We rent light automation to small workshops, by the week, and our customers want a robot arm that loads machines and packs parts beside their own people. Rented units are bumped, leaned on and moved often. We need a six-axis collaborative arm with a two-finger gripper.

1. Volume: 500 a year.
2. Payload: 3 kg at the tool flange, gripper included. The gripper opens at least 95 mm and holds a 2 kg part.
3. Reach: at least 650 mm from the shoulder's axis to the last axis.
4. Motion: every joint turns at 90°/s. Travel each way from upright is at least 120° at the shoulder, 135° at the elbow and 160° elsewhere.
5. It returns to a taught point within 0.1 mm.
6. Arm and gripper weigh no more than 20 kg.
7. It works unfenced and stops on contact. Its state shows from every side. It holds its load when power fails, and a trapped person can be freed with the mains off.
8. A person may lean on the loaded flange with 150 N. The arm may give way but must not be damaged.
9. It bolts to our benches: four M8 and two 6 mm dowels on a 150 mm circle.
10. It runs from our control boxes through one 8-pin M23 plug: 48 V, 8 A continuous, CAN, two stop lines and a battery-backed release line.
11. Customers' tools fit ISO 9409-1-50-4-M6 and plug in at the flange: 24 V at 0.75 A, RS-485, two inputs, two outputs.
12. It works indoors and dry, with metal chips and dust about.
13. Our fitters change a joint's drive with hand tools, and reach its electronics without taking the joint apart.
14. This is a middle-priced machine. Cost matters, but a failed rental costs us more.

The maker is a small machine builder. Tooling must pay for itself within a year or two at this volume, and a few fitters do all the assembly.

The designer's answer:

**What the stretched arm weighs on its joints**

The worst steady case is the arm held level with 2 kg in a 1 kg gripper. I budget 4.9 kg for the upper arm with two drives, 3.1 kg for the forearm with one, 1.8 kg for the wrist and 2.1 kg for the head. Links of 266 and 324 mm, then 146 mm to the last axis, reach 736 mm.

The wrist turned to its worst angle asks about 12 N m of axis 4. The elbow then carries 9.81 × (3.1 × 0.224 + 6.9 × 0.324) + 12 ≈ 41 N m. The shoulder carries 9.81 × (4.9 × 0.13 + 3.1 × 0.49 + 6.9 × 0.59) + 12 ≈ 73 N m. Axis 5 sees about 9 N m.

A 150 N lean at the flange, 764 mm from the shoulder, adds 115 N m there and 75 N m at the elbow.

**An offset wrist**

Three wrist axes through one point would make the control sums simpler. But each hollow drive is 100 mm or more long on its own axis, so three of them can't share a point without forks or belts. I make axis 4 a second elbow, parallel to axes 2 and 3, and set axes 5 and 6 square to each other after it. Every joint is then the same thing: a drive in one link's mouth, with the neighbouring link on its output.

**Gears without backlash, in three sizes**

A planetary gear with 3 arcminutes of play would move the flange 0.67 mm at 764 mm, against the 0.1 mm asked. Strain wave gears of 100 to 1 avoid that. One size for all six joints would put a 108 mm barrel on the wrist, so I use three.

- **Axes 1 and 2, size 25:** the motor gives 1.25 × 100 × 0.7 = 87.5 N m, and the gear is rated at 87. The shoulder needs 73. A standard set, at about 67, falls short, so this is the high-torque one.
- **Axes 3 and 4, size 20:** 52 N m against 41, again high-torque.
- **Axes 5 and 6, size 17:** the motor limits it to 17.5 N m, against 9.

At 90°/s the motors turn at 1,500 rpm. The largest winding then makes 0.2 × 157 = 31 V, which leaves room under 48 V.

A crossed roller bearing carries each output. The base's sees 73 + 115 = 188 N m of tilt in the lean, or about 193 with the arm's sideways offset, and is bought for 230.

**A drive that is proved before it goes in**

Gear, frameless motor, brake, encoder and driver board form one cartridge, built and run on the bench. It slides into its link and is held by six or eight screws. Its housings are 6061, turned from bar and tube, which suits round parts at this volume. Rotor shafts are hardened steel, because a seal runs on them.

Five output hubs of 7075 join the drives to the neighbouring links. A close spigot centres the link, two dowels in radial slots take the torque, and five radial screws hold it on. The sixth output carries the tool flange directly.

**Links that must not twist**

Tubes bolted to machined corners would add joints to every link. Die casting needs tooling that 500 a year won't repay. I sand cast each link in A356, parted in the plane of its axes, with 2° of draft and 2.5 mm of stock on the seats.

The upper arm needs an open back, so that the drives' boards can be reached. An open half tube twists easily, and axis 1 twists this link whenever the forearm stands out sideways. A 4.5 mm web therefore closes the section between the joints and makes it some 70 times stiffer in torsion. The weak place is where the web ends. There the walls are 6 mm, and the windows have corners of radius 20. I estimate 51 MPa at rated torque against a fatigue limit near 60, so that casting must be tested. Beside people that is too thin, so the controller holds axis 1 to 50 N m, or 51 × 50 / 87 = 29 MPa. The closed brake still passes 150 N m, and with the gear's friction up to 150 / 0.7 = 214, or 51 × 214 / 87 = 125 MPa. That is above the fatigue limit, so the number of such stops in the arm's life must be worked out and the test must include them, or the walls round the windows must be thickened. The forearm has a fuller D section with 4 mm walls.

Moulded ABS covers close both backs. Their ends lie in rebates, so a knock doesn't lift an edge.

**Eight wires through turning joints**

Outside loops of supply cable would snag, so the supply runs through tubes in the hollow drives, with bores of 15, 11 and 7 mm. In the two smaller sizes an acetal bush rounds the tube's end. The wires are held on both sides of each joint, so that the twist spreads over a known length. By estimate the CAN pair has only about 5% in hand at the ends of axes 4 and 5.

The bought gripper has its own cable and box. That cable runs outside under four straps, with slack loops at elbow, wrist and head. For the joints' whole travel, those at elbow and head must be let out by about 55 and 100 mm. It is the part a customer will snag first, and it can be replaced without opening the arm.

**Stopping, holding and letting go**

Spring brakes act on the motor shafts. Through the gear they hold about 150, 80 and 30 N m, against 73, 41 and 9. Either stop line removes the gate drivers' supply and closes the brakes. The release line wakes the boards from the box's battery, and the box then frees one axis at a time while the others hold. Contact is sensed from motor current.

A felt ring fills each 1.7 mm seam against chips. A translucent ring round the head shows the arm's state.

**The tool end**

The flange carries the ISO face, and an M8 socket in its side. A board under the head's cap supplies 24 V, limited to 0.85 A. The gripper closes with 40 N. To hold 2 kg on two pads it needs friction of 19.6 / 80 = 0.25, which rubber pads should give. A stop at 1 g doubles that, and may push the part sideways or up, so heavy parts need fingertips shaped to block them in every direction.

**Build and repair**

Drives go into their links first, each with its felt ring, and the tool flange goes on the last one. The arm is then built upward from the base: next link, radial screws, then the wires threaded, plugged and tied. The tool board, light ring, covers and base plate follow, and a gauge pin in notches across each seam sets zero.

**Against the brief**

- **Volume:** the processes suit 500 a year. Price, tooling payback and the fitters' hours are not costed, and must be before release.
- **Payload:** met on rated torque. The shoulder works at 84% and the elbow at 79%.
- **Gripper:** the 110 mm stroke meets the opening. The hold on a 2 kg part is missed, as flat pads may lose it in a stop. The shaped fingertips have to be worked out from the customer's part, and their grip tested.
- **Reach:** met, 736 mm.
- **Speed:** met for each joint by the sums above. Axis 1 at its 50 N m and the others at rated torque, all at 90°/s, would take about 620 W at the motor shafts, and the box gives 384 W, so the controller limits their sum.
- **Travel:** met for the arm itself, 120° at the shoulder, 150° at the elbow and 180° elsewhere. It isn't shown with the gripper's outside cable, whose loops must first be let out as above. The shoulder's drive could turn 135°, but over a bench the elbow would touch down near 130°, where its axis is 220 - 266 × cos 50° = 49 mm up and its skin has a radius of 48. Only the controller limits it, as there are no hard stops. It does so at 120°, where 220 - 266 × cos 60° - 48 = 39 mm stay clear. A hand needs 100 mm, and a freed shoulder sinks, so both contact stop and rescue must be proved in that gap before release. If either fails, the base must grow by 100 - 39 = 61 mm. Wire life at the ends is to be tested.
- **Repeatability:** to be tested. One step of a 17-bit encoder is 0.037 mm at the flange.
- **Mass:** 18 kg by estimate, to be weighed.
- **Contact stop and rescue:** to be tested. Load holding is met on brake torque. The state light is missed from one side: the ring shows all round the head, but not from straight below the tool. A second light ring on the base must cover that view, clear of the arm. Its lamps, and an output for them on a driver's board, have still to be worked out.
- **Lean of 150 N:** to be tested. At full stretch the elbow is asked for 41 + 75 = 116 N m, above its gear's 107 N m peak. With the gear's friction the motor could hold up to 2.8 × 0.75 × 100 / 0.7 = 300, so against a push the controller must cap the motor at 107 × 0.7 / 100 = 0.75 N m to let the elbow give way. Bumps and frequent moves are not shown to be harmless either, and need their own test.
- **Bench and tool connections:** met. The foot has four 9 mm holes for M8 and two 6 mm dowel holes on a 150 mm circle. The flange has four M6 on 50 mm, and its socket is wired for 24 V at 0.85 A against 0.75, RS-485, two inputs and two outputs.
- **Control box:** met for the arm. The M23 socket's eight pins take 48 V, its return, earth, the CAN pair, two stop lines and the release line, and the controller keeps the drives within 8 A. Missed for the gripper, which needs its own cable and box. It takes 24 V, 0.6 A and RS-485, so it must run from the flange's socket, once the tool board turns the box's CAN messages into its protocol. The board's program and a short lead to the socket have still to be worked out.
- **Chips and dust:** to be tested. The covers have no gaskets, so they won't keep out drips.
- **Service:** changing a drive with hand tools is to be tested, as the compound on its dowels must be broken and the wires' plug housings taken off first. Access to the electronics is missed on axis 5, whose board comes out only with its drive, after the head is off. The wrist elbow needs a screwed lid behind that board, and its strength checked again. The base's board is reached from below, with the arm off the bench.

**Not yet safe beside people**

Four things called for above are not in the model that follows: the shaped fingertips, the base's light ring, the gripper's supply from the flange and the wrist elbow's lid. The arm's release waits for all four, and for the tests of the upper arm's casting, the contact stop and the rescue.

design.py (build123d, millimetres) builds the pieces and their assembly, and ends with product, the parts list, where each made piece names the folder of its shop programs. Its other words: bodies: what moves as one, the first standing still; joins: how the copies of a body hold; joints: a tree, each at 0 in the pose drawn; loops: pins that close a linkage; couples: gears, screws, belts and cables; order: each copy with the way it comes from, and how far; show: about six seconds of the product at work; stands: false if it is held, hung or bolted down; mounted: what a wall, door or bench holds; yearly: how many are made in a year; spec: the ratings, loads, sizes and flows of such a product; drives: what moves each axis; tools: tool points with their payload; unit: two parts of one bought reducer or screw; harnesses: wires and cables with their ends, holds and runs, cut to length. Part 1 of 3:

FILE: design.py
"""Six-axis collaborative arm for 3 kg, with an offset wrist, a quick changer and a two-finger gripper."""

import functools
import math
from dataclasses import dataclass

from build123d import *


# ---- Axes
SHOULDER_HEIGHT = 220  # axis 2 above the foot
UPPER_LENGTH = 266  # axis 2 to axis 3
FORE_LENGTH = 324  # axis 3 to axis 4
SHOULDER_DROP, SHOULDER_LEG = 64, 62  # from the shoulder's corner to the seams of axes 1 and 2
UPPER_LEG = 83  # from the upper arm's centre line to the seams of axes 2 and 3
FORE_LEG_3, FORE_LEG_4 = 54, 76  # from the forearm's centre line to the seams of axes 3 and 4
WRIST_LEG_4, WRIST_LEG_5 = 84, 88  # from the wrist elbow's corner to the seams of axes 4 and 5
HEAD_LEG_5, HEAD_LEG_6 = 58, 64  # from the head's centre to the seams of axes 5 and 6
POSE = (0, 4, 84, 1, -7, -36)  # axes 1 to 6 as drawn, counted from the arm standing straight up
TRAVEL = (180, 120, 150, 180, 180, 180)  # each way from there: the controller's limits, with no hard stops
SPEED = 90
RATIO = 100

# ---- Skin. Each link lies in its own XY plane, where its mould parts.
SHOULDER_R, UPPER_R, ELBOW_R, FORE_R, WRIST_R = 54, 47, 48, 45, 40.5
HEAD_TOP, HEAD_TOP_R, HEAD_BLEND = 58, 43.5, 8
THROAT = 6  # radius inside each bend
SHOULDER_FULL, UPPER_FULL, FORE_FULL, WRIST_FULL = 0.88, 0.87, 0.97, 0.92  # 0.55 is a pipe bend, 1 a ball
WALL, UPPER_WALL, COVER_WALL = 4, 6, 2.5
CAST_DRAFT, MOULD_DRAFT = 2, 1
STOCK = 2.5  # left on the castings' seats
SEAM, FELT_T, FELT_PLAY = 1.7, 2, 0.1  # gap between two links, and the felt ring that it squeezes
UPPER_SPLIT, FORE_SPLIT = 2, -16  # x of the covers' seams
WEB, WINDOW = 4.5, 60  # the web closes each arm's section between the windows at its joints
UPPER_WINDOW, WINDOW_CORNER = 72, 20  # axis 1 twists the upper arm, so its windows end in round corners
MOTOR_ROOM_D, MOTOR_ROOM_DEPTH = 89, 12  # milled, so that the upper arm's cast wall stays clear of the motor of axis 2
WRIST_LINE, LINE_W, LINE_DEPTH = 64, 0.6, 0.4  # the fine line round the wrist elbow
VENT_NEAR, VENT_SCREW = (-15, -34, 8), (4, 4)  # the set screw in the wrist elbow's bend shuts the vent of its core
TONGUES = (41, UPPER_LENGTH - 28)  # y of the upper cover's screws
TONGUE_X, TONGUE_Z, TONGUE_W, TONGUE_T, TONGUE_END = 10, 41, 10, 4, 15
TONGUE_ROOM, TONGUE_CORNER = TONGUE_END - UPPER_SPLIT + 2, 3.175  # their pockets in the casting
WELLS, WELL_D = (WINDOW + 8, FORE_LENGTH / 2, FORE_LENGTH - WINDOW - 8), 8  # screw wells of the forearm's cover
SLEEVE_D, SLEEVE_HEAD, SLEEVE_HEAD_T = 4.5, 7, 0.5  # brass sleeves take these screws' force off the plastic
UPPER_LIPS, FORE_LIPS = (46.5, 42), (38, 37)  # radii of the lips by which each end of a cover sits in its casting
LIP_T, LIP_H, LIP_PLAY, REBATE = 1.3, 2.5, 0.3, 3
UPPER_CLIPS, FORE_CLIPS, CLIP_Z = (95, UPPER_LENGTH - 95), (84, FORE_LENGTH - 120), 13
POST_AT, POST_FACE, POST_LENGTH = (-11, 22), 45, 55  # tie post in the shoulder: its screw is in view
LOCK_SCREW, LOCK_ANGLE = (3, 16), 30  # the other screw in view there bears on a dowel of axis 1
MARK_D, MARK_DEPTH, MARK_LENGTH = 3.175, 1.2, 3  # a gauge pin lies in a notch on each side of a seam when the axis is at zero
MARK_ANGLES = (162, 18, 162, 18, 18, 0)

# ---- Foot
BASE_HEIGHT = SHOULDER_HEIGHT - SHOULDER_DROP
FOOT_R, FOOT_T, FLARE_R, FLARE_FROM, FLARE_TO = 85, 10, 65, 14, 90
FOOT_PCD, FOOT_HOLE, FOOT_SPOT = 150, 9, 16
FOOT_BORE, PLATE_D, PLATE_T, PLATE_RECESS, PLATE_PCD, PLATE_REACH = 104, 124, 1.52, 4, 114, 4.5
SOCKET_Y, SOCKET_FACE, SOCKET_BOSS, SOCKET_THREAD, SOCKET_PITCH = 34, 68, 32, 20, 1.5
EARTH_X, EARTH_Y, EARTH_LUG = 44, 10, 14
LUG_T, WASHER_T = 0.8, 0.5  # the earth wire's ring lug lies between shelf and washer

# ---- Head and tool flange; the flange's face is ISO 9409-1-50-4-M6
LIGHT_T, SKIRT_D, SKIRT_LENGTH, SKIRT_WALL, CAP_D, CAP_RIM, CAP_CROWN = 3, 78, 14, 4, 82, 2.2, 1.5
CAP_WALL, CAP_HOLLOW = 3, 56
LIGHT_SCREW_Y, LIGHT_SCREW_START = -52, 8
BAND_R, BAND_END, FLANGE_FACE = 40, 25, 31
ISO_PILOT, ISO_RECESS, ISO_PCD, ISO_THREAD, ISO_REACH, DOWEL, DOWEL_DEPTH = 63, 31.5, 50, 6, 10, 6, 7
POCKET_D, PLUG_Z, PLUG_T, PLUG_CORD, PLUG_GROOVE_D, PLUG_GROOVE_W, PULLER = 30.5, 19.5, 5.5, 1.5, 29, 2, (3, 2)
TOOL_SOCKET_Z, TOOL_SOCKET_THREAD, TOOL_SOCKET_PITCH, TOOL_SOCKET_SEAT = 15, 8, 1, 39
TOOL_SOCKET_SPOT, TOOL_SOCKET_DEPTH, TOOL_SOCKET_WAY = 12, 9, 27
TOOL_SOCKET_CLOCK = 110  # from the near finger

# ---- Drives. Z is the joint's axis: 0 in the middle of the seam, + toward the link that the output carries.
PITCH = {2: 0.4, 2.5: 0.45, 3: 0.5, 4: 0.7, 5: 0.8, 6: 1}
CLEARANCE = {2.5: 2.9, 3: 3.4, 4: 4.5, 5: 5.5, 6: 6.6}
CLOSE = {3: 3.2, 4: 4.3}  # fine clearance holes
CAP_HEAD = {2.5: (4.5, 2), 3: (5.5, 2.5), 4: (7, 3), 5: (8.5, 4), 6: (10, 5)}  # ISO 4762: across, key
BUTTON_HEAD = {2.5: (4.7, 1.5), 3: (5.7, 2), 4: (7.6, 2.5)}  # ISO 7380
SUNK_HEAD = 2.24  # ISO 10642, in diameters
INSERT_D, INSERT_LENGTH = 3.5, 4  # brass threads of the plastic pieces, drawn at the size of their hole, without the knurl
SUNK = 0.2  # countersunk heads lie this far under the skin
SLIP, PLAY, TIGHT, BOND = 0.03, 0.07, 0.03, 0.05  # on the diameter: pilots of bought parts, of two made pieces, press fits, glued seats
TRUE, SNUG, STATOR_BOND = 0.01, 0.02, 0.15  # pilots that centre the gear, a hub in its link, and a glue line that follows the warm housing
CORD, GLAND_W, GLAND_DEPTH = 0.8, 1, 0.64  # the gear's O-rings, and their grooves
MOUNT_T, LEDGE = 6, 13  # the gear ring's flange, and the ledge in the link that it is screwed to
SPIGOT, LEAD_IN = 3.5, (0.2, 0.5)  # pilots of circular spline and output bearing; the cone at the mouth of their bores, wide and long
HOUSING_FLOOR, SPIGOT_ROOM = 2, SPIGOT + 0.5  # depths in the motor housing's front: round the seal, and in the ring pocket for the spline's pilot
CUP_BOSS_T, CUP_PILOT = 5, 3.5  # the flexspline's boss, and how far the cable tube centres it
BUSH_WALL, BUSH_LIP, BUSH_TIGHT, BUSH_COVER = 1.5, 2, 0.1, 0.1  # bush on the tube's tail; its rounded lip stands inside the tube's edge
MOTOR_WALL, BALL_W = 11, 4
TRACK_RELIEF = 0.05  # the seal's track is so much under the bearing's bore
V_RING_W, V_RING_LIP, V_RING_BORE = 4.5, 0.8, 0.95  # fitted width, the lip's preload, and its free bore in shaft diameters
STACK_GAP, OVERHANG, POCKET_W = 3, 1, 9.525  # from the front bearing to the stator; of the rotor past it; the ring pocket for its end winding
KEY_SCREW, KEY_DEPTH, KEY_ANGLE = (3, 5), 0.8, 90  # a set screw stands in the stator's keyway
REAR_T, REAR_BOSS, REAR_PILOT, WAVE_H = 6.5, 1.5, 2, 1.3
BRAKE_T, STANDOFF, TOOL_STANDOFF, TIE_STANDOFF, STUD, BOARD_T = 11, 10, 25, 7, 4, 1.6
RING_HUB, RING_T, RING_GAP, RING_SCREW = 3, 1, 0.75, (2, 2)  # the encoder's rings, the air round them, and their set screws
READER_T, READER_START, READER_LEAD, READER_PLUG = 1.5, 60, 203, 251  # its read head; angles of its first screw, and on the driver of its lead and socket
NOTCH, NOTCH_R = 10, 2.5  # way of the leads through rear flange and brake
RADIAL_N, RADIAL_START, RADIAL_REACH = 5, 270, 6  # screws through a link into its hub
LUG_R, LUG_WALL = 8.5, 3  # lugs in a link for the two dowels that take the hub's torque
SLOT_W, SLOT_TRAVEL, SLOT_EDGE = DOWEL + BOND, 1, 0.5  # their radial slots in the hub; retaining compound fills the play across them
SMALL_SCREW = 2.5
REAR_START, BRAKE_START, BOARD_START = 30, 90, 30  # first of three screws each


@dataclass(frozen=True)
class Size:
    """One of the three sizes of drive. A screw circle is (thread, count, pitch circle, screw length)."""
    name: int
    torque: tuple  # of the gear: rated, repeated peak
    skin: float  # radius at the seam
    hub: float  # spigot for the next link, and the gear ring's flange
    pilot: float  # seat in the drive's own link
    front: float  # z of the output face
    hub_t: float
    rim: float  # z where the next link stops on the hub
    radial: tuple  # thread, z
    dowel_pcd: float
    bearing: tuple  # crossed rollers: bore, race, outside, width
    rollers: tuple  # diameter, z, tilting moment allowed
    spline: tuple  # pitch diameter, pilot, outside, width
    cup: tuple  # boss diameter, length, bore
    motor: tuple  # outside, air gap diameter, rotor bore, stack, end winding
    motor_torque: float
    torque_per_amp: float
    ball: tuple  # rotor bearings: name, bore, outside
    seal: tuple  # outside, width
    tube: tuple  # bore, outside, tail
    tail: float  # how far it stands over the driver
    brake: tuple  # outside, screw circle, torque
    rings: tuple  # encoder rings' outsides: output, motor
    lead_r: float
    hub_screws: tuple
    cup_screws: tuple
    gear_screws: tuple
    mount_screws: tuple
    rear_pcd: float
    board_pcd: float

    z_back = property(lambda s: s.front - s.bearing[3])  # rear of the output bearing
    z_mount = property(lambda s: min(s.z_back, -8))  # its screw heads stay clear of the hub's lip
    z_ledge = property(lambda s: s.z_mount - MOUNT_T)
    z_motor = property(lambda s: s.z_back - s.cup[1])  # front of the motor housing
    z_spline = property(lambda s: s.z_motor + s.spline[3])
    z_seal = property(lambda s: s.z_motor - HOUSING_FLOOR - s.seal[1])
    z_wall = property(lambda s: s.z_motor - MOTOR_WALL)
    z_stack = property(lambda s: s.z_wall - STACK_GAP)
    z_pocket = property(lambda s: s.z_stack + s.motor[4] + 1)
    z_plate = property(lambda s: s.z_stack - s.motor[3] - s.motor[4] - 1)  # inner face of the rear flange
    z_rear = property(lambda s: s.z_plate + REAR_BOSS)
    z_brake = property(lambda s: s.z_rear - REAR_T)
    z_end = property(lambda s: s.z_brake - BRAKE_T)
    z_ring = property(lambda s: s.z_end - 0.5)  # shoulder for the motor's encoder ring
    z_track = property(lambda s: s.z_ring - RING_HUB - RING_GAP - RING_T)  # face of both rings
    z_board = property(lambda s: s.z_end - STANDOFF)
    z_tube = property(lambda s: s.z_board - BOARD_T - s.tail)
    z_hub = property(lambda s: s.front + s.hub_t)
    z_lug = property(lambda s: s.z_hub + 0.5 * (s.z_hub > s.rim))
    z_gear_screw = property(lambda s: s.z_motor - 1.5 * s.gear_screws[0] + s.gear_screws[3])
    flats = property(lambda s: s.ball[1] - 2.5)  # across the two that drive the brake's hub
    track = property(lambda s: s.ball[1] - TRACK_RELIEF)
    bush_r = property(lambda s: s.tube[2] / 2 + BUSH_WALL)
    ring_bore = property(lambda s: s.ball[1] - 3)
    reader_r = property(lambda s: s.rings[1] / 2 + RING_GAP + 1)


# The splines and cups have the standard sizes of cup component sets 25, 20 and 17.
# Bearing 25 has a static rating of 19.5 kN, or 585 N m of tilt: 230 N m with a safety of 2.5, above the shoulder's peak torque.
LARGE = Size(25, (87, 204), SHOULDER_R, hub=100, pilot=85, front=13, hub_t=7, rim=13, radial=(4, 7), dowel_pcd=72, bearing=(20, 60, 85, 18), rollers=(5, 1.5, 230),
             spline=(63.5, 67, 85, 10), cup=(40, 34, 20), motor=(70, 51, 40, 18, 5), motor_torque=1.25, torque_per_amp=0.2, ball=(6705, 25, 32),
             seal=(32, 4), tube=(15, 18, 17), tail=0.9, brake=(71, 64, 1.5), rings=(29, 39), lead_r=32, hub_screws=(6, 8, 42, 16),
             cup_screws=(6, 8, 30, 12), gear_screws=(4, 12, 75, 50), mount_screws=(4, 8, 93, 14), rear_pcd=77, board_pcd=49)
MEDIUM = Size(20, (52, 107), FORE_R, hub=83, pilot=70, front=13, hub_t=6, rim=19, radial=(4, 7), dowel_pcd=63, bearing=(16, 46, 70, 14), rollers=(3, 6, 91),
              spline=(50.8, 54, 70, 7.5), cup=(32, 29, 16), motor=(60, 43, 33, 15, 4.5), motor_torque=0.75, torque_per_amp=0.18, ball=(6704, 20, 27),
              seal=(26, 4), tube=(11, 14, 13), tail=4, brake=(56, 49, 0.8), rings=(29, 39), lead_r=26, hub_screws=(5, 8, 34, 12),
              cup_screws=(5, 8, 24, 12), gear_screws=(3, 12, 62, 40), mount_screws=(3, 8, 76.5, 12), rear_pcd=64.5, board_pcd=49)
SMALL = Size(17, (24, 54), WRIST_R, hub=74, pilot=61, front=5, hub_t=6, rim=11, radial=(3, 6), dowel_pcd=55, bearing=(11, 40, 62, 13), rollers=(3, -1.5, 55),
             spline=(43.2, 48, 60, 6.5), cup=(27.2, 26.5, 10), motor=(50, 35, 26, 8, 4), motor_torque=0.25, torque_per_amp=0.15, ball=(6703, 17, 23),
             seal=(23, 3), tube=(7, 10, 9), tail=5.5, brake=(48, 42, 0.3), rings=(22, 32), lead_r=22, hub_screws=(4, 6, 23, 12),
             cup_screws=(5, 6, 19, 12), gear_screws=(3, 12, 54, 40), mount_screws=(3, 6, 68, 12), rear_pcd=55, board_pcd=42)
SIZES = (LARGE, LARGE, MEDIUM, MEDIUM, SMALL, SMALL)  # axes 1 to 6
BUSHED = (MEDIUM, SMALL)  # in the largest tube the wires stay clear of the edge
REAR_SCREW, BRAKE_SCREW, BOARD_SCREW = 8, 16, 5  # lengths
REAR_RIM = REAR_T - REAR_BOSS - REAR_PILOT
DRIVER_R, DRIVER_FLAT, WRIST_DRIVER_R, TOOL_BOARD_R, TOOL_BOARD_HOLE = 33, 28, 29.5, 33, 16
BUS_PLUG_X, PEG_BACK, PEG_X = 8.7, 4.7, 2.35  # the joint driver's sockets, and their pegs behind the edge
BAY_ANGLE, BAY_X, BAY_Y, BAY_W = 330, 19.5, -1, 18  # the motor's plug lies in a bay of the rim
LEAD_BAY_Y, LEAD_BAY_W, LEAD_BAY_DEPTH = -2.5, 7, 8.5  # and the brake's over a notch

# ---- Gripper: Z from the flange toward the fingertips, X the way the near finger opens
CHANGER_T, COUPLING_END, BRACKET_END, BODY_END = 22, 39, 60, 146
COUPLING_R, BODY_HALF, NOSE_HALF = 34.5, 22, 10
OUTER_PIVOT, INNER_PIVOT, FINGER_LINK, FINGER_PIN = (26, 150), (10, 164), 56, 4
FINGER_ANGLE, FINGER_SHUT, FINGER_OPEN = 10, -5, 63  # 110 mm of stroke
WORK_SIDE, WORK_LENGTH, WORK_Z, WORK_SHIFT, WORK_TILT = 30, 185, 235, 11, -4
PAD_T, FINGER_END = 3, 254
CHEEK_R, CHEEK_HALF, LAMP_Z = 12, 28, 66
CASE_SCREW, CASE_SINK, COVER_PLUG = (3, 4), 1, (26, 133)

# ---- The gripper's cable and its straps: the strap's plane, and where and which way the cable passes under it
CABLE_D, STRAP_W, STRAP_T = 6, 20, 1.5
STRAPS = {"Shoulder strap": (Plane((66, 0, 0), z_dir=(1, 0, 0)), (66, -10, -56.2), (-0.55, 0.82, -0.15)),
          "Elbow strap": (Plane((70, UPPER_LENGTH, 0), z_dir=(1, 0, 0)), (70, UPPER_LENGTH + 42, -29.1), (0.7, -0.4, -0.57)),
          "Forearm strap": (Plane((0, 129, 0), z_dir=(0, 1, 0)), (-36, 129, 32), (0, 1, 0)),
          "Wrist strap": (Plane((34, 0, 0), z_dir=(0.87, -0.5, 0)), (34, 0, 43.9), (1, 0, 0))}
WELD_D, WELD_DEPTH = 7, 0.6  # round welds where a strap's tapes overlap
WELDS = {"Shoulder strap": (SHOULDER_R, (212, 232)), "Elbow strap": (ELBOW_R, (150, 186))}  # the link's radius, and their angles round it


def seam(origin, output, plugs):
    """A joint's frame in a link: Z toward the output, Y the way the driver's plugs, or the link's throat, lie."""
    return Plane(origin, x_dir=Vector(plugs).cross(Vector(output)), z_dir=output).location


X, Y, Z = Vector(1, 0, 0), Vector(0, 1, 0), Vector(0, 0, 1)
LINKS = ("Base", "Shoulder", "Upper arm", "Forearm", "Wrist elbow", "Head", "Tool flange")
# For axes 1 to 6: the link that houses the drive, and the link on its output
DRIVE_SEATS = (("Base", seam(Y * BASE_HEIGHT, Y, X)),
               ("Upper arm", seam(X * UPPER_LEG, X, Y)),
               ("Upper arm", seam((UPPER_LEG, UPPER_LENGTH), X, -Y)),
               ("Forearm", seam((FORE_LEG_4, FORE_LENGTH), X, -Y)),
               ("Wrist elbow", seam(X * WRIST_LEG_5, X, Y)),
               ("Head", seam(Y * HEAD_LEG_6, Y, X)))
HUB_SEATS = (("Shoulder", seam(Y * SHOULDER_DROP, -Y, X)),
             ("Shoulder", seam(X * SHOULDER_LEG, -X, Y)),
             ("Forearm", seam(X * FORE_LEG_3, -X, Y)),
             ("Wrist elbow", seam(Y * WRIST_LEG_4, -Y, X)),
             ("Head", seam(X * HEAD_LEG_5, -X, Y)),
             ("Tool flange", Location()))
HUB_SKINS = (SHOULDER_R, SHOULDER_R, ELBOW_R, FORE_R, WRIST_R, WRIST_R)
ZEROS = (-90, 180, 180, 180, -90, 90 - TOOL_SOCKET_CLOCK)  # from a drive's seat to its hub's, with the arm straight up
RADIAL_SCREWS = (10, 10, 12, 8, 8)  # lengths

# Where each link stands
PLACE = {"Base": Plane((0, 0, 0), x_dir=Y, z_dir=X).location}
for axis in range(6):
    near, far = sorted((DRIVE_SEATS[axis], HUB_SEATS[axis]), key=lambda seat: LINKS.index(seat[0]))
    PLACE[far[0]] = PLACE[near[0]] * near[1] * Rot(0, 0, ZEROS[axis] + POSE[axis]) * far[1].inverse()
DRIVES = [PLACE[link] * at for link, at in DRIVE_SEATS]
OUTPUTS = [PLACE[link] * at for link, at in HUB_SEATS]
FLANGE = PLACE["Tool flange"] * Pos(0, 0, FLANGE_FACE)
GRIPPER = FLANGE * Rot(0, 0, TOOL_SOCKET_CLOCK)
FLIP = Rot(0, 180, 0)
UP, DOWN = (Align.CENTER, Align.CENTER, Align.MIN), (Align.CENTER, Align.CENTER, Align.MAX)


# ---- Features
def slope(degrees):
    return math.tan(math.radians(degrees))


def eased(corners):
    """An outline in which each corner (u, v, c) is chamfered by c."""
    points = []
    for before, corner, after in zip(corners[-1:] + corners[:-1], corners, corners[1:] + corners[:1]):
        if len(corner) == 2:
            points.append(corner)
        else:
            for other in (before, after):
                share = corner[2] / math.dist(other[:2], corner[:2])
                points.append(tuple(corner[i] + (other[i] - corner[i]) * share for i in (0, 1)))
    return points


def turned(corners):
    """A half section (radius, z) revolved about Z."""
    with BuildPart() as part:
        with BuildSketch(Plane.XZ):
            Polygon(*eased(corners), align=None)
        revolve(axis=Axis.Z)
    return part.part


def ring(bore, outside, z0, z1, edge=0):
    cut = (edge,) if edge else ()
    return turned([(bore / 2, z0, *cut), (outside / 2, z0, *cut), (outside / 2, z1, *cut), (bore / 2, z1, *cut)])


def circle_of(count, pcd, z=0, start=0):
    return [Rot(0, 0, start + 360 * k / count) * Pos(pcd / 2, 0, z) for k in range(count)]


def screw_circle(screws, z, half_step=False):
    return circle_of(screws[1], screws[2], z, 180 / screws[1] * half_step)


def outward(count, radius, z, start):
    """Places round a barrel, each with its Z pointing out."""
    return [at * Rot(0, 90, 0) for at in circle_of(count, 2 * radius, z, start)]


def thread_depth(d, reach):
    """How deep a blind hole is tapped for a screw that reaches so far in."""
    return reach + 2 * PITCH[d]


@functools.cache
def tapped(d, reach):
    """A blind tapped hole below z = 0, with its core hole and the drill's point."""
    core, depth = (d - PITCH[d]) / 2, thread_depth(d, reach)
    floor = depth + 2 * PITCH[d]
    return turned([(0, 0), (d / 2, 0), (d / 2, -depth), (core, -depth), (core, -floor), (0, -floor - core * slope(20))])


@functools.cache
def dowel_hole():
    """A blind reamed hole (H7) below z = 0."""
    drilled, floor = DOWEL / 2 - 0.1, -DOWEL_DEPTH - 1
    return turned([(0, 0), (DOWEL / 2, 0), (DOWEL / 2, -DOWEL_DEPTH), (drilled, -DOWEL_DEPTH), (drilled, floor), (0, floor - drilled * slope(20))])


@functools.cache
def countersunk(d, depth):
    """A hole for a countersunk screw whose head lies SUNK below z = 0."""
    rim, hole = SUNK_HEAD * d / 2 + SUNK, CLEARANCE[d] / 2
    return turned([(0, 2), (rim + 2, 2), (hole, hole - rim), (hole, -depth), (0, -depth)])


def barrel(radius, start, end):
    way = Vector(end) - Vector(start)
    return Solid.make_cylinder(radius, way.length, Plane(start, x_dir=way.cross(Z), z_dir=way))


def drafted_block(x0, x1, y0, y1, half, draft):
    """A block from z = -half to half, whose sides lean out (+) or in (-) from the parting."""
    lean = half * slope(draft)
    with BuildPart() as block:
        for plane, low, high, mode in ((Plane.XZ, x0, x1, Mode.ADD), (Plane.YZ, y0, y1, Mode.INTERSECT)):
            with BuildSketch(plane):
                Polygon((low, 0), (low - lean, -half), (high + lean, -half), (high, 0), (high + lean, half), (low - lean, half), align=None)
            extrude(amount=2 * FORE_LENGTH, both=True, mode=mode)
    return block.part


def bend(rx, ry, full, wall):
    """The elbow from a leg of radius rx along X into one of radius ry along Y, less a wall: round at both ends, oval between."""
    px, py, rx, ry, pull = ry + THROAT, rx + THROAT, rx - wall, ry - wall, 0.55 * (THROAT + wall)
    throat = [(px, rx), (px - pull, rx), (ry, py - pull), (ry, py)]
    crown = [(px, -rx), (px - full * (px + ry), -rx), (-ry, py - full * (py + rx)), (-ry, py)]
    halves = [Face.make_bezier_surface([[(*a, 0), (*a, 2 * side * w), (*b, 2 * side * w), (*b, 0)] for a, b, w in zip(throat, crown, (rx, rx, ry, ry))],
                                       [[3, 1, 1, 3]] * 4) for side in (1, -1)]
    ends = [Face(Wire(Shell(halves).edges().filter_by(plane))) for plane in (Plane.YZ, Plane.XZ)]
    return Solid(Shell(halves + ends)).fix()


def elbow(rx, ry, leg_x, leg_y, full, wall):
    """A bend with its two legs. With a wall it is the room inside, open at both ends."""
    past = 1 if wall > 0 else 0
    with BuildPart() as part:
        add(bend(rx, ry, full, wall))
        add(barrel(rx - wall, (ry + THROAT, 0), (leg_x - SEAM / 2 + past, 0)))
        add(barrel(ry - wall, (0, rx + THROAT), (0, leg_y - SEAM / 2 + past)))
    return part.part


def c_link(radius, length, first, second, full, wall):
    """A tube along Y with a bend toward +X at each end; first and second are those ends' (radius, leg)."""
    past = 1 if wall > 0 else 0
    with BuildPart() as part:
        add(barrel(radius - wall, (0, first[0] + THROAT), (0, length - second[0] - THROAT)))
        for at, (end_r, leg) in ((Location(), first), (Pos(0, length) * Rot(180, 0, 0), second)):
            add(at * bend(end_r, radius, full, wall))
            add(at * barrel(end_r - wall, (radius + THROAT, 0), (leg - SEAM / 2 + past, 0)))
    return part.part


# ---- Skins: the outside of each link, or with a wall the room inside it
@functools.cache
def base_skin(wall=0):
    top, bottom = BASE_HEIGHT - SEAM / 2 + bool(wall), -bool(wall)
    foot = [(FOOT_BORE / 2, bottom), (FOOT_BORE / 2, FOOT_T + 2)] if wall else [(FOOT_R, 0), (FOOT_R, FOOT_T)]
    flare = (FLARE_R - wall, FLARE_FROM + wall), (SHOULDER_R - wall, FLARE_TO)
    with BuildPart() as part:
        with BuildSketch():
            with BuildLine():
                Polyline(flare[1], (SHOULDER_R - wall, top), (0, top), (0, bottom), *foot, flare[0])
                TangentArc(flare[1], flare[0], tangent=(0, -1))
            make_face()
            fillet(vertices().sort_by_distance(flare[0])[0], 3)
        revolve(axis=Axis.Y)
    return part.part


@functools.cache
def shoulder_skin(wall=0):
    return elbow(SHOULDER_R, SHOULDER_R, SHOULDER_LEG, SHOULDER_DROP, SHOULDER_FULL, wall)


@functools.cache
def upper_skin(wall=0):
    return c_link(UPPER_R, UPPER_LENGTH, (SHOULDER_R, UPPER_LEG), (ELBOW_R, UPPER_LEG), UPPER_FULL, wall)


@functools.cache
def fore_skin(wall=0):
    return c_link(FORE_R, FORE_LENGTH, (ELBOW_R, FORE_LEG_3), (FORE_R, FORE_LEG_4), FORE_FULL, wall)


@functools.cache
def wrist_skin(wall=0):
    return elbow(WRIST_R, FORE_R, WRIST_LEG_5, WRIST_LEG_4, WRIST_FULL, wall)


@functools.cache
def head_skin(wall=0):
    past = bool(wall)
    with BuildPart() as part:
        with Locations(Plane((0, -HEAD_TOP - past, 0), x_dir=-X, z_dir=Y)):
            Cone(HEAD_TOP_R - wall, WRIST_R - wall, HEAD_TOP + HEAD_LEG_6 - SEAM / 2 + 2 * past, align=UP)
        add(barrel(WRIST_R - 3 * wall, (0, 0), (HEAD_LEG_5 - SEAM / 2 + past, 0)))
        if not wall:
            fillet(part.edges().filter_by(GeomType.BSPLINE), HEAD_BLEND)
    return part.part


def on_skin(skin, x, y):
    """How far the skin lies from the parting at x, y."""
    return max(point.Z for point, _ in skin.solid().find_intersection_points(Axis((x, y, 0), Z)))


# ---- Seats in the links
def drive_collar(s):
    """The metal that is cast into a mouth for a drive's seat."""
    mouth, bore, low = s.hub / 2 + 0.5 - STOCK, s.pilot / 2 - STOCK, s.z_ledge - LEDGE
    return turned([(mouth, 1), (mouth, s.z_ledge + STOCK + 1, 2), (bore, s.z_ledge + STOCK), (bore, low), (s.skin - 8, low - 2), (s.skin, low - 12), (s.skin, 1)])


def hub_collar(s):
    bore = s.hub / 2 - STOCK - 0.5
    return turned([(bore, -1), (bore, s.rim + 2), (s.skin, s.rim + 10), (s.skin, -1)])


def hub_lugs(s):
    tip = s.dowel_pcd / 2 - DOWEL / 2 - LUG_WALL
    return [at * turned([(0, 0), (LUG_R, 0, 1), (LUG_R + 3, s.skin - tip), (0, s.skin - tip)]) for at in outward(2, tip, s.z_lug + 3, 0)]


def hub_dowels(s, z):
    return circle_of(2, s.dowel_pcd, z)


def mark_places(link):
    """The zero notches on the faces of a link's mouths, each with its Z out of the link."""
    def place(axis, turn, z):
        return circle_of(1, 2 * (HUB_SKINS[axis] - MARK_DEPTH) + MARK_D, z, MARK_ANGLES[axis] + turn)[0]

    return ({axis: at * place(axis, ZEROS[axis], -SEAM / 2) for axis, _, at in seats(link, DRIVE_SEATS)}
            | {axis: at * place(axis, 0, SEAM / 2) * Rot(180, 0, 0) for axis, _, at in seats(link, HUB_SEATS)})


def marks(link):
    return [at * turned([(0, 0), (MARK_D / 2, 0), (MARK_D / 2, -MARK_LENGTH), (0, -MARK_LENGTH)]) for at in mark_places(link).values()]


def drive_bore(s):
    """Mouth, ledge and pilot bore (H7) for a drive."""
    mouth, bore, face, low = s.hub / 2 + 0.5, s.pilot / 2, -SEAM / 2, s.z_ledge - LEDGE - 2
    return turned([(0, face), (mouth + 0.5, face), (mouth, face - 0.5), (mouth, s.z_ledge), (bore, s.z_ledge), (bore, low), (0, low)])


def hub_bore(s):
    """The bore (H7) and shoulder for an output hub, and the faces of the lugs."""
    bore, face = s.hub / 2, SEAM / 2
    crown = [(crown_room(s), s.rim), (crown_room(s), s.z_lug)] if s.z_lug > s.rim else []
    return turned([(0, face), (bore + 0.5, face), (bore, face + 0.5), (bore, s.rim), *crown, (0, s.z_lug)])


def crown_room(s):
    return s.bearing[2] / 2 + 4


def seats(link, table):
    return [(axis, SIZES[axis], at) for axis, (name, at) in enumerate(table) if name == link]


def mount_places(s, z):
    return screw_circle(s.mount_screws, z, True)


def radial_places(axis, depth=0):
    return outward(RADIAL_N, HUB_SKINS[axis] - depth, SIZES[axis].radial[1], RADIAL_START)


def collars(link):
    return [at * drive_collar(s) for _, s, at in seats(link, DRIVE_SEATS)] + [at * hub_collar(s) for _, s, at in seats(link, HUB_SEATS)]


def lugs(link):
    return [at * lug for _, s, at in seats(link, HUB_SEATS) for lug in hub_lugs(s)]


def seat_cuts(link):
    """Bores, holes and zero notches at a link's mouths."""
    cuts = marks(link)
    for _, s, at in seats(link, DRIVE_SEATS):
        cuts += [at * drive_bore(s)] + [at * p * tapped(s.mount_screws[0], s.mount_screws[3] - MOUNT_T) for p in mount_places(s, s.z_ledge)]
    for axis, s, at in seats(link, HUB_SEATS):
        cuts += [at * hub_bore(s)] + [at * p * countersunk(s.radial[0], HUB_SKINS[axis] - s.hub / 2 + 1) for p in radial_places(axis)]
        cuts += [at * p * FLIP * dowel_hole() for p in hub_dowels(s, s.z_lug)]
    return cuts


def web(split, length, window=WINDOW):
    return drafted_block(split - 40, split + WEB, window, length - window, SHOULDER_R, CAST_DRAFT)


def upper_web():
    """The upper arm's web, which runs out into the walls round the corners of its windows."""
    half = UPPER_R - UPPER_WALL
    side = UPPER_WINDOW - half * slope(CAST_DRAFT)
    with BuildPart() as part:
        add(web(UPPER_SPLIT, UPPER_LENGTH, TONGUES[0]))
        with BuildSketch(Plane.YZ):
            Polygon((0, -half), (side, -half), (UPPER_WINDOW, 0), (side, half), (0, half), align=None)
            fillet(vertices().group_by(Axis.X)[1], WINDOW_CORNER)
            mirror(about=Plane.YZ.offset(UPPER_LENGTH / 2))
        extrude(amount=SHOULDER_R, both=True, mode=Mode.SUBTRACT)
    return part.part


def on_web(split, y, z=0):
    """A place on an arm's web, with Z out of it and X across the arm, along the link's -Z."""
    return Plane((split, y, z), x_dir=-Z, z_dir=-X).location


def cover_ends(split, length):
    """On both axes of an arm, in the cover's seam, with Y toward the arm's end."""
    return on_web(split, 0), on_web(split, length) * Rot(0, 0, 180)


def rebates(split, length, radii):
    return [at * ring(r, 2 * (r + LIP_PLAY), -REBATE, 0) for at, r in zip(cover_ends(split, length), radii)]


UNDER_FOOT = Plane((0, 0, 0), x_dir=X, z_dir=-Y).location
BASE_SOCKET = Plane((SOCKET_FACE, SOCKET_Y, 0), x_dir=Y, z_dir=X).location
EARTH = UNDER_FOOT * Pos(EARTH_X, 0, -EARTH_Y)
HEAD_CROWN = Plane((0, -HEAD_TOP, 0), x_dir=X, z_dir=-Y).location
LIGHT_SCREW_Z = -HEAD_TOP - LIGHT_SCREW_Y
LIGHT_SCREW_R = HEAD_TOP_R - 0.2
TOOL_SOCKET = outward(1, TOOL_SOCKET_SEAT, TOOL_SOCKET_Z, 0)[0]
CLIP_D, CLIP_T, CLIP_W, CLIP_HOLE_X = 5, 1.2, 10, 10
CLIPS = [("Upper arm", on_web(UPPER_SPLIT, y, CLIP_HOLE_X / 2)) for y in UPPER_CLIPS] + [("Forearm", on_web(FORE_SPLIT, y, CLIP_Z)) for y in FORE_CLIPS]


def plate_places(z):
    return circle_of(4, PLATE_PCD, z, 45)


def foot_places(z):
    return circle_of(4, FOOT_PCD, z, 45)


def foot_dowel_places():
    return circle_of(2, FOOT_PCD, 0, 90)


def tool_places(z):
    return circle_of(4, ISO_PCD, z, 45)


def dowel_place(z):
    return Pos(-ISO_PCD / 2, 0, z)


def light_places(depth=0):
    return outward(4, LIGHT_SCREW_R - depth, LIGHT_SCREW_Z, -LIGHT_SCREW_START)


def tongue_places(depth=0):
    return [Pos(TONGUE_X, y) * Rot(turn, 0, 0) * Pos(0, 0, on_skin(upper_skin(), TONGUE_X, y) - 0.4 - depth) for y in TONGUES for turn in (0, 180)]


def post_place(depth=0):
    return Pos(*POST_AT) * FLIP * Pos(0, 0, on_skin(shoulder_skin(), *POST_AT) - 0.6 - depth)


@functools.cache
def vent_place():
    face = wrist_skin().faces().sort_by_distance(VENT_NEAR)[0]
    at = face.closest_points(VENT_NEAR)[0]
    return Plane(at, z_dir=face.normal_at(at)).location


def lock_place(out=0):
    return HUB_SEATS[0][1] * hub_dowels(LARGE, LARGE.z_lug + LUG_WALL)[0] * outward(1, DOWEL / 2 + LOCK_SCREW[1] + out, 0, LOCK_ANGLE)[0]


# ---- Rooms: what the sand core leaves hollow in each link
@functools.cache
def base_room():
    with BuildPart() as room:
        add(base_skin(WALL))
        add(collars("Base"), mode=Mode.SUBTRACT)
        add(drafted_block(EARTH_X - EARTH_LUG / 2, FOOT_R, EARTH_Y - 2, EARTH_Y + 9, FOOT_R, CAST_DRAFT), mode=Mode.SUBTRACT)  # shelf for the earth screw
    return room.part


@functools.cache
def shoulder_room():
    with BuildPart() as room:
        add(shoulder_skin(WALL))
        add(collars("Shoulder"), mode=Mode.SUBTRACT)
        with Locations([at for _, _, at in seats("Shoulder", HUB_SEATS)]):  # room for the hubs' crowns
            Cylinder(LARGE.hub / 2 - STOCK - 0.2, LARGE.z_hub - 2, align=UP)
        add(lugs("Shoulder"), mode=Mode.SUBTRACT)
        with Locations((*POST_AT, -POST_FACE)):  # boss for the tie post
            Cone(8, 5, 10, align=DOWN, mode=Mode.SUBTRACT)
    return room.part


@functools.cache
def upper_room():
    with BuildPart() as room:
        add(upper_skin(UPPER_WALL))
        add(collars("Upper arm") + [upper_web()], mode=Mode.SUBTRACT)
        with Locations([Pos(TONGUE_X - 2, y) * Rot(turn, 0, 0) * Pos(0, 0, TONGUE_Z - 2) for y in TONGUES for turn in (0, 180)]):
            Cone(6, 9, 9, align=UP, mode=Mode.SUBTRACT)  # pads for the cover's tongues
    return room.part


@functools.cache
def fore_room():
    with BuildPart() as room:
        add(fore_skin(WALL))
        add(collars("Forearm") + [web(FORE_SPLIT, FORE_LENGTH)], mode=Mode.SUBTRACT)
        add(lugs("Forearm"), mode=Mode.SUBTRACT)
    return room.part


@functools.cache
def wrist_room():
    with BuildPart() as room:
        add(wrist_skin(WALL))
        add(collars("Wrist elbow"), mode=Mode.SUBTRACT)
        add(lugs("Wrist elbow"), mode=Mode.SUBTRACT)
    return room.part


@functools.cache
def head_room():
    bore, mouth = SKIRT_D / 2 - STOCK, SMALL.hub / 2 - STOCK - 0.5
    with BuildPart() as room:
        add(head_skin(WALL))
        add(HUB_SEATS[4][1] * turned([(0, -1), (mouth, -1), (mouth, SMALL.rim - STOCK), (mouth - 1.5, SMALL.rim - STOCK), (mouth - 1.5, 42), (0, 42)]))
        add(DRIVE_SEATS[5][1] * drive_collar(SMALL), mode=Mode.SUBTRACT)
        add(lugs("Head"), mode=Mode.SUBTRACT)
        add(HEAD_CROWN * turned([(bore, 2), (bore, -SKIRT_LENGTH), (HEAD_TOP_R, -SKIRT_LENGTH - 8), (HEAD_TOP_R, 2)]), mode=Mode.SUBTRACT)
    return room.part


# ---- Links
def socket_boss():
    return barrel(SOCKET_BOSS / 2, (0, SOCKET_Y), (SOCKET_FACE, SOCKET_Y))


def make_base():
    with BuildPart() as part:
        add(base_skin())
        add(socket_boss())
        add(base_room(), mode=Mode.SUBTRACT)
        add(seat_cuts("Base"), mode=Mode.SUBTRACT)
        with Locations(BASE_SOCKET):
            Cylinder(SOCKET_THREAD / 2, 16, align=DOWN, mode=Mode.SUBTRACT)
        with Locations(UNDER_FOOT):
            Cylinder(PLATE_D / 2 + 0.5, PLATE_RECESS, align=DOWN, mode=Mode.SUBTRACT)
            with Locations(foot_places(-FOOT_T)):  # M8 to the bench
                Cylinder(FOOT_HOLE / 2, FOOT_T, align=UP, mode=Mode.SUBTRACT)
                Cylinder(FOOT_SPOT / 2, FOOT_T, align=DOWN, mode=Mode.SUBTRACT)
            with Locations(foot_dowel_places()):
                Cylinder(DOWEL / 2, FLARE_FROM, align=DOWN, mode=Mode.SUBTRACT)
            with Locations(plate_places(-PLATE_RECESS)):
                add(tapped(3, PLATE_REACH), mode=Mode.SUBTRACT)
        with Locations(EARTH):
            Cylinder(EARTH_LUG / 2 + 1, EARTH_Y, align=UP, mode=Mode.SUBTRACT)
            Cylinder(2, 11, align=DOWN, mode=Mode.SUBTRACT)
    return part.part


def make_base_plate():
    with BuildPart() as part:
        with BuildSketch():
            Circle(PLATE_D / 2)
            with Locations(plate_places(0)):
                Circle(CLEARANCE[3] / 2, mode=Mode.SUBTRACT)
        extrude(amount=PLATE_T)
    return part.part


def make_shoulder():
    with BuildPart() as part:
        add(shoulder_skin())
        add(shoulder_room(), mode=Mode.SUBTRACT)
        add(seat_cuts("Shoulder"), mode=Mode.SUBTRACT)
        add(post_place() * countersunk(3, 10), mode=Mode.SUBTRACT)
        with Locations(lock_place()):
            Hole(LOCK_SCREW[0] / 2, LOCK_SCREW[1] + 2)
    return part.part


def make_upper_arm():
    with BuildPart() as part:
        add(upper_skin())
        add(upper_room(), mode=Mode.SUBTRACT)
        split(bisect_by=Plane.YZ.offset(UPPER_SPLIT))
        add(seat_cuts("Upper arm") + rebates(UPPER_SPLIT, UPPER_LENGTH, UPPER_LIPS), mode=Mode.SUBTRACT)
        with Locations(on_web(UPPER_SPLIT, 0)):
            Hole(MOTOR_ROOM_D / 2, MOTOR_ROOM_DEPTH)
        with BuildSketch(Plane.YZ.offset(UPPER_SPLIT)):  # flats on the pads
            with Locations([(y, 0) for y in TONGUES]):
                RectangleRounded(2 * TONGUE_W, 2 * TONGUE_Z, TONGUE_CORNER)
        extrude(amount=TONGUE_ROOM, mode=Mode.SUBTRACT)
        with Locations(tongue_places()):
            add(countersunk(SMALL_SCREW, 9), mode=Mode.SUBTRACT)
        with Locations([at * Pos(CLIP_HOLE_X, 0) for link, at in CLIPS if link == "Upper arm"]):
            Hole(2, 2 * WEB)
    return part.part


def make_forearm():
    with BuildPart() as part:
        add(fore_skin())
        add(fore_room(), mode=Mode.SUBTRACT)
        split(bisect_by=Plane.YZ.offset(FORE_SPLIT))
        add(seat_cuts("Forearm") + rebates(FORE_SPLIT, FORE_LENGTH, FORE_LIPS), mode=Mode.SUBTRACT)
        with Locations([at * Pos(CLIP_HOLE_X, 0) for link, at in CLIPS if link == "Forearm"]):
            Hole(2, 2 * WEB)
        with Locations([on_web(FORE_SPLIT, y) for y in WELLS]):
            Hole(1.5, 2 * WEB)
    return part.part


def make_wrist_elbow():
    with BuildPart() as part:
        add(wrist_skin())
        add(wrist_room(), mode=Mode.SUBTRACT)
        add(seat_cuts("Wrist elbow"), mode=Mode.SUBTRACT)
        add(Plane.ZX * ring(2 * (FORE_R - LINE_DEPTH), 2 * FORE_R + 1, WRIST_LINE, WRIST_LINE + LINE_W), mode=Mode.SUBTRACT)
        with Locations(vent_place()):
            Hole(VENT_SCREW[0] / 2, 2 * WALL)
    return part.part


def make_head():
    with BuildPart() as part:
        add(head_skin())
        add(head_room(), mode=Mode.SUBTRACT)
        add(seat_cuts("Head"), mode=Mode.SUBTRACT)
        with Locations(HEAD_CROWN):
            add(turned([(0, 0), (SKIRT_D / 2 + 0.5, 0), (SKIRT_D / 2, -0.5), (SKIRT_D / 2, -SKIRT_LENGTH - 1), (0, -SKIRT_LENGTH - 1)]), mode=Mode.SUBTRACT)
            with Locations(light_places()):
                add(countersunk(SMALL_SCREW, 6), mode=Mode.SUBTRACT)
    return part.part


def flange_profile():
    s, lip = SMALL, (SMALL.hub - PLAY) / 2
    return [(s.bearing[0] / 2 + 2, s.z_hub, 0.3), (POCKET_D / 2, s.z_hub), (POCKET_D / 2, PLUG_Z), (ISO_RECESS / 2, PLUG_Z), (ISO_RECESS / 2, FLANGE_FACE, 0.5),
            (ISO_PILOT / 2, FLANGE_FACE, 0.5), (ISO_PILOT / 2, BAND_END), (BAND_R, BAND_END, 1), (BAND_R, SEAM / 2, 0.3), (lip, SEAM / 2), (lip, -3, 0.5),
            (s.bearing[2] / 2 + 0.5, -3, 0.5), (s.bearing[2] / 2 + 0.5, s.front), (s.bearing[0] / 2 + 2, s.front, 0.3)]


def make_tool_flange():
    with BuildPart() as part:
        add(turned(flange_profile()))
        with Locations(screw_circle(SMALL.hub_screws, SMALL.z_hub)):
            Cylinder(CLEARANCE[SMALL.hub_screws[0]] / 2, SMALL.hub_t, align=DOWN, mode=Mode.SUBTRACT)
        with Locations(tool_places(FLANGE_FACE)):
            add(tapped(ISO_THREAD, ISO_REACH), mode=Mode.SUBTRACT)
        with Locations(dowel_place(FLANGE_FACE)):
            add(dowel_hole(), mode=Mode.SUBTRACT)
        add(marks("Tool flange"), mode=Mode.SUBTRACT)
        with Locations(TOOL_SOCKET):  # spot face, thread, and the way of its wires
            Cylinder(TOOL_SOCKET_SPOT / 2, 2, align=UP, mode=Mode.SUBTRACT)
            Cylinder(TOOL_SOCKET_THREAD / 2, TOOL_SOCKET_DEPTH, align=DOWN, mode=Mode.SUBTRACT)
            Cylinder((TOOL_SOCKET_THREAD - TOOL_SOCKET_PITCH) / 2, TOOL_SOCKET_WAY, align=DOWN, mode=Mode.SUBTRACT)
    return part.part


def flange_plug_profile():
    rim = (ISO_RECESS - PLAY) / 2
    return [(0, PLUG_Z + PLUG_T), (rim, PLUG_Z + PLUG_T, 0.3), (rim, PLUG_Z, 0.3), (0, PLUG_Z)]


def make_flange_plug():
    """An O-ring holds and seals it; a screw in its blind thread draws it off the flange's screws."""
    low = PLUG_Z + (PLUG_T - PLUG_GROOVE_W) / 2
    with BuildPart() as part:
        add(turned(flange_plug_profile()))
        add(ring(PLUG_GROOVE_D, ISO_RECESS, low, low + PLUG_GROOVE_W), mode=Mode.SUBTRACT)
        with Locations((0, 0, PLUG_Z + PLUG_T)):
            add(tapped(*PULLER), mode=Mode.SUBTRACT)
    return part.part


# ---- Covers
def tongues():
    """The upper cover's four tongues, which reach in behind the casting's wall."""
    with BuildPart() as part:
        for y in TONGUES:
            for side in (1, -1):
                with BuildSketch(Plane((TONGUE_END, y, side * (TONGUE_Z - TONGUE_T / 2 - 0.1)), x_dir=Y, z_dir=-X)):
                    Rectangle(TONGUE_W, TONGUE_T - 0.3)
                extrude(amount=40, taper=-0.6)
        add(upper_skin(COVER_WALL / 2), mode=Mode.INTERSECT)
    return part.part


def lips(skin, split, length, radii):
    """Half a ring at each end of a cover, which stands in the casting's rebate."""
    with BuildPart() as part:
        for at, r in zip(cover_ends(split, length), radii):
            add(at * turned([(r - LIP_T, -LIP_H), (r, -LIP_H, 0.5), (r, 0), (r + 5, 0), (r + 5, 15), (r - LIP_T - 15 * slope(MOULD_DRAFT), 15)]))
        with Locations((split, length / 2)):
            Box(40, length, 2 * SHOULDER_R, mode=Mode.SUBTRACT)
        add(skin(COVER_WALL / 2), mode=Mode.INTERSECT)
    return part.part


def upper_cover_moulding():
    with BuildPart() as part:
        add(upper_skin())
        add(upper_skin(COVER_WALL), mode=Mode.SUBTRACT)
        split(bisect_by=Plane.YZ.offset(UPPER_SPLIT), keep=Keep.BOTTOM)
        add(tongues())
        add(lips(upper_skin, UPPER_SPLIT, UPPER_LENGTH, UPPER_LIPS))
    return part.part


def make_upper_cover():
    with BuildPart() as part:
        add(upper_cover_moulding())
        with Locations([(TONGUE_X, y) for y in TONGUES]):
            Hole(INSERT_D / 2)
    return part.part


def wells(wall):
    """The forearm cover's screw wells: with a wall, their outsides."""
    r, height = WELL_D / 2 + wall, FORE_R + FORE_SPLIT + 1
    floor = [(0, 0), (r, 0)] if wall else [(0, 0), (SLEEVE_D / 2 + LIP_PLAY, 0), (SLEEVE_D / 2 + LIP_PLAY + 0.05, COVER_WALL), (r, COVER_WALL)]
    return [on_web(FORE_SPLIT, y) * turned(floor + [(r + height * slope(MOULD_DRAFT), height - 1.4 * wall), (0, height - 1.4 * wall)]) for y in WELLS]


def make_forearm_cover():
    with BuildPart() as part:
        add(fore_skin())
        add(fore_skin(COVER_WALL), mode=Mode.SUBTRACT)
        split(bisect_by=Plane.YZ.offset(FORE_SPLIT), keep=Keep.BOTTOM)
        add(lips(fore_skin, FORE_SPLIT, FORE_LENGTH, FORE_LIPS))
        add(wells(1.6))
        add(wells(0), mode=Mode.SUBTRACT)
    return part.part


def light_ring_profile():
    skirt, lean = SKIRT_D / 2 - 0.2, SKIRT_LENGTH * slope(0.6)
    return [(HEAD_TOP_R, 0), (HEAD_TOP_R - 0.1, LIGHT_T, 0.8), (CAP_D / 2 + 0.25, LIGHT_T), (CAP_D / 2 + 0.2, LIGHT_T - 1), (skirt - SKIRT_WALL - lean, LIGHT_T - 1),
            (skirt - SKIRT_WALL + lean, -SKIRT_LENGTH), (skirt - lean, -SKIRT_LENGTH, 0.5), (skirt, 0)]


def make_light_ring():
    with BuildPart() as part:
        add(turned(light_ring_profile()))
        with Locations(light_places()):
            Hole(INSERT_D / 2, 10)
    return part.part

def make_head_cap():
    outside = (0, CAP_RIM + CAP_CROWN), (CAP_D / 2 - 0.1, CAP_RIM)
    inside = (0, CAP_RIM + CAP_CROWN - CAP_WALL), (CAP_HOLLOW / 2, 0)
    with BuildPart() as part:
        with BuildSketch(Plane.XZ):
            with BuildLine():
                TangentArc(*outside, tangent=(1, 0))
                Line(outside[0], inside[0])
                TangentArc(*inside, tangent=(1, 0))
                Polyline(inside[1], (CAP_D / 2, 0), outside[1])
            make_face()
        revolve(axis=Axis.Z)
    return part.part


# ---- Turned pieces of a drive, each in the joint's frame
def hub_profile(s):
    bore, spigot, recess = s.bearing[0] / 2 + 2, (s.hub - SNUG) / 2, s.bearing[2] / 2 + 0.5
    crown = [(recess + 3, s.z_hub, 4.5), (recess + 3, s.rim)] if s.z_hub > s.rim else []
    return [(bore, s.z_hub, 1), *crown, (spigot, s.rim, 0.8), (spigot, -3, 0.5), (recess, -3, 0.5), (recess, s.front), (bore, s.front, 0.3)]


def make_output_hub(s):
    with BuildPart() as part:
        add(turned(hub_profile(s)))
        with Locations(screw_circle(s.hub_screws, s.z_hub)):
            Hole(CLEARANCE[s.hub_screws[0]] / 2)
        with BuildSketch(Plane.XY.offset(s.z_hub)):  # the spigot centres the link, and the dowels only clock it
            with Locations(hub_dowels(s, 0)):
                SlotCenterToCenter(SLOT_TRAVEL, SLOT_W)
        extrude(amount=-s.hub_t, mode=Mode.SUBTRACT)
        chamfer(part.edges(Select.LAST).group_by(Axis.Z)[-1], SLOT_EDGE)
        with Locations(outward(RADIAL_N, s.hub / 2, s.radial[1], RADIAL_START)):
            if s.front > s.radial[1]:
                Hole(s.radial[0] / 2, 10)
            else:
                add(tapped(s.radial[0], RADIAL_REACH), mode=Mode.SUBTRACT)
    return part.part


def pilot_mouth(s, face, inward):
    """From the bore that centres the gear out to its face: the lead-in, and the gland of the O-ring that comes on the spigot."""
    bore, floor = s.spline[1] / 2, face + inward * GLAND_DEPTH
    return [(bore, floor + inward * LEAD_IN[1]), (bore + LEAD_IN[0], floor), (bore + GLAND_W, floor), (bore + GLAND_W, face)]


def gear_ring_profile(s):
    pilot = (s.pilot - PLAY) / 2
    neck = [(pilot - 0.5, s.z_back, 0.3), (pilot - 0.5, s.z_mount)] if s.z_mount < s.z_back else []
    return [*pilot_mouth(s, s.z_back, -1), *neck, (s.hub / 2, s.z_mount, 0.3), (s.hub / 2, s.z_ledge, 0.3),
            (pilot, s.z_ledge), (pilot, s.z_spline, 0.8), *pilot_mouth(s, s.z_spline, 1)[::-1]]


def make_gear_ring(s):
    with BuildPart() as part:
        add(turned(gear_ring_profile(s)))
        with Locations(screw_circle(s.gear_screws, s.z_back)):
            Hole(CLOSE[s.gear_screws[0]] / 2)
        with Locations(mount_places(s, s.z_mount)):
            Hole(CLEARANCE[s.mount_screws[0]] / 2)
    return part.part


def pocket_r(s):
    return s.motor[0] / 2 - 0.8


def motor_housing_profile(s):
    outside, stator = s.pilot / 2 - 0.5, (s.motor[0] + STATOR_BOND) / 2
    floor, web_r, end = s.z_motor - HOUSING_FLOOR, s.ball[2] / 2 - 1.5, s.z_plate - REAR_PILOT
    seat = (s.ball[2] + SNUG) / 2  # the bearing slides in with the rotor, and is glued: it takes the wave generator's thrust both ways
    return [(web_r, s.z_seal), (s.seal[0] / 2, s.z_seal), (s.seal[0] / 2, floor, 0.4), (s.spline[1] / 2, floor), *pilot_mouth(s, s.z_motor, -1),
            (outside, s.z_motor, 0.3), (outside, end, 0.3), (stator, end, 0.3),
            (stator, s.z_stack), (pocket_r(s), s.z_stack), (pocket_r(s), s.z_wall), (seat, s.z_wall, 0.3),
            (seat, s.z_wall + BALL_W), (web_r, s.z_wall + BALL_W)]


def rear_places(s, z):
    return [at * FLIP for at in circle_of(3, s.rear_pcd, z, REAR_START)]


def brake_places(s, z):
    return [at * FLIP for at in circle_of(3, s.brake[1], z, BRAKE_START)]


def stud_places(s):
    return [at * FLIP for at in circle_of(3, s.board_pcd, s.z_end, BOARD_START)]


def reader_places(s, z):
    return [at * FLIP for at in circle_of(2, s.board_pcd, z, READER_START)]


def key_place(s, radius):
    return outward(1, radius, s.z_stack - s.motor[3] / 2, KEY_ANGLE)[0]


def make_motor_housing(s):
    with BuildPart() as part:
        add(turned(motor_housing_profile(s)))
        add(ring(2 * (pocket_r(s) - POCKET_W), 2 * pocket_r(s), s.z_wall, s.z_pocket), mode=Mode.SUBTRACT)
        add(ring(s.spline[1] - 2 * POCKET_W - 1, s.spline[1], s.z_motor - SPIGOT_ROOM, s.z_motor), mode=Mode.SUBTRACT)
        with Locations(screw_circle(s.gear_screws, s.z_motor)):
            add(tapped(s.gear_screws[0], 1.5 * s.gear_screws[0]), mode=Mode.SUBTRACT)
        with Locations(rear_places(s, s.z_plate - REAR_PILOT)):
            add(tapped(SMALL_SCREW, REAR_SCREW - REAR_RIM), mode=Mode.SUBTRACT)
        with Locations(key_place(s, s.pilot / 2)):
            Hole(KEY_SCREW[0] / 2, 10)
    return part.part


def rear_flange_profile(s):
    pilot, outside, boss = (s.motor[0] + STATOR_BOND - SLIP) / 2, s.pilot / 2 - 0.5, s.ball[2] / 2 + 3
    seat, step = s.z_rear - BALL_W - WAVE_H, s.z_plate - REAR_PILOT
    return [(s.ball[1] / 2 + 1, seat), (s.ball[2] / 2, seat), (s.ball[2] / 2, s.z_rear, 0.3), (boss, s.z_rear, 0.3), (boss, s.z_plate), (pilot, s.z_plate, 0.3),
            (pilot, step), (outside, step, 0.2), (outside, s.z_brake, 0.2), (s.ball[1] / 2 + 1, s.z_brake)]


def notch_floor(s):
    return s.brake[1] / 2 - 2


def lead_notches(s):
    """Two notches, at +X and -X, for the motor's and the thermistor's leads."""
    with BuildSketch() as notches:
        with PolarLocations(notch_floor(s) + 2 * NOTCH, 2):
            RectangleRounded(4 * NOTCH, NOTCH, NOTCH_R)
    return notches.sketch


def make_rear_flange(s):
    with BuildPart() as part:
        add(turned(rear_flange_profile(s)))
        with Locations(rear_places(s, s.z_brake)):
            Hole(CLEARANCE[SMALL_SCREW] / 2)
        with Locations(brake_places(s, s.z_brake)):
            Hole(SMALL_SCREW / 2)
        extrude(Pos(0, 0, s.z_brake) * lead_notches(s), REAR_T, mode=Mode.SUBTRACT)
    return part.part


def rotor_shaft_profile(s):
    """From the front: seats of wave generator, seal and bearing, the rotor against its collar, rear bearing, brake hub, encoder ring."""
    bore, journal, rotor, shoulder = s.tube[1] / 2 + 0.5, s.ball[1] / 2 + 0.005, (s.motor[2] - BOND) / 2, s.ball[1] / 2 + 1
    pressed, brake_seat, ring_seat = (s.ball[1] - 1 + TIGHT) / 2, (s.ball[1] - 1 - SLIP) / 2, (s.ring_bore - SLIP) / 2
    collar, rotor_end, end = s.z_stack + OVERHANG, s.z_stack - s.motor[3] - OVERHANG, s.z_ring - RING_HUB
    return [(bore, s.z_spline, 0.3), (pressed, s.z_spline, 0.4), (pressed, s.z_motor - 1), (s.track / 2, s.z_motor - 1, 0.15),
            (s.track / 2, s.z_wall + BALL_W + 0.5), (journal, s.z_wall + BALL_W), (journal, s.z_wall),
            (shoulder, s.z_wall), (shoulder, s.z_wall - 1), (rotor + 1, s.z_wall - 1, 0.3), (rotor + 1, collar), (rotor, collar), (rotor, rotor_end, 0.5),
            (shoulder, rotor_end), (shoulder, s.z_rear), (journal, s.z_rear), (journal, s.z_brake - 0.5, 0.2), (brake_seat, s.z_brake - 0.5),
            (brake_seat, s.z_ring, 0.3), (ring_seat, s.z_ring), (ring_seat, end, 0.3), (bore, end, 0.3)]


def make_rotor_shaft(s):
    with BuildPart() as part:
        add(turned(rotor_shaft_profile(s)))
        with BuildSketch(Plane.XY.offset(s.z_ring)):  # flats for the brake's hub
            with PolarLocations((s.flats - SLIP) / 2, 2):
                Rectangle(2, s.ball[1], align=(Align.MIN, Align.CENTER))
        extrude(amount=BRAKE_T, mode=Mode.SUBTRACT)
    return part.part


def cable_tube_profile(s):
    """It is pressed into the output bearing, and centres hub and flexspline. It runs through the rotor with air all round, and shields the wires from it."""
    bore, body, tail = s.tube[0] / 2, (s.tube[1] - PLAY) / 2, (s.tube[2] - SLIP) / 2
    collar, seat, pilot = (s.bearing[0] + 4 - PLAY) / 2, (s.bearing[0] + TIGHT) / 2, (s.cup[2] - TRUE) / 2
    return [(bore, s.front + 4, 1), (collar, s.front + 4, 0.5), (collar, s.front - 2), (seat, s.front - 2), (seat, s.z_back + 2), (pilot, s.z_back + 1),
            (pilot, s.z_back - CUP_PILOT), (body, s.z_back - CUP_PILOT - 1), (body, s.z_track + RING_T), (tail, s.z_track + RING_T), (tail, s.z_tube, 0.3),
            (bore, s.z_tube, 0.4)]


def make_cable_tube(s):
    with BuildPart() as part:
        add(turned(cable_tube_profile(s)))
    return part.part


def tube_bush_profile(s):
    """It grips the tube's tail over half a diameter, and leaves the bore open."""
    bore, seat, mouth, skirt = s.tube[0] / 2 - BUSH_COVER, (s.tube[2] - SLIP - BUSH_TIGHT) / 2, s.z_tube - BUSH_LIP - 0.5, s.z_tube + s.tube[2] / 2
    return [(bore, mouth), (s.bush_r, mouth, 0.3), (s.bush_r, skirt, 0.3), (seat, skirt, 0.3), (seat, s.z_tube), (bore, s.z_tube)]


def make_tube_bush(s):
    with BuildPart() as part:
        add(turned(tube_bush_profile(s)))
        fillet(part.faces().sort_by(Axis.Z)[0].inner_wires()[0].edges(), BUSH_LIP)
    return part.part
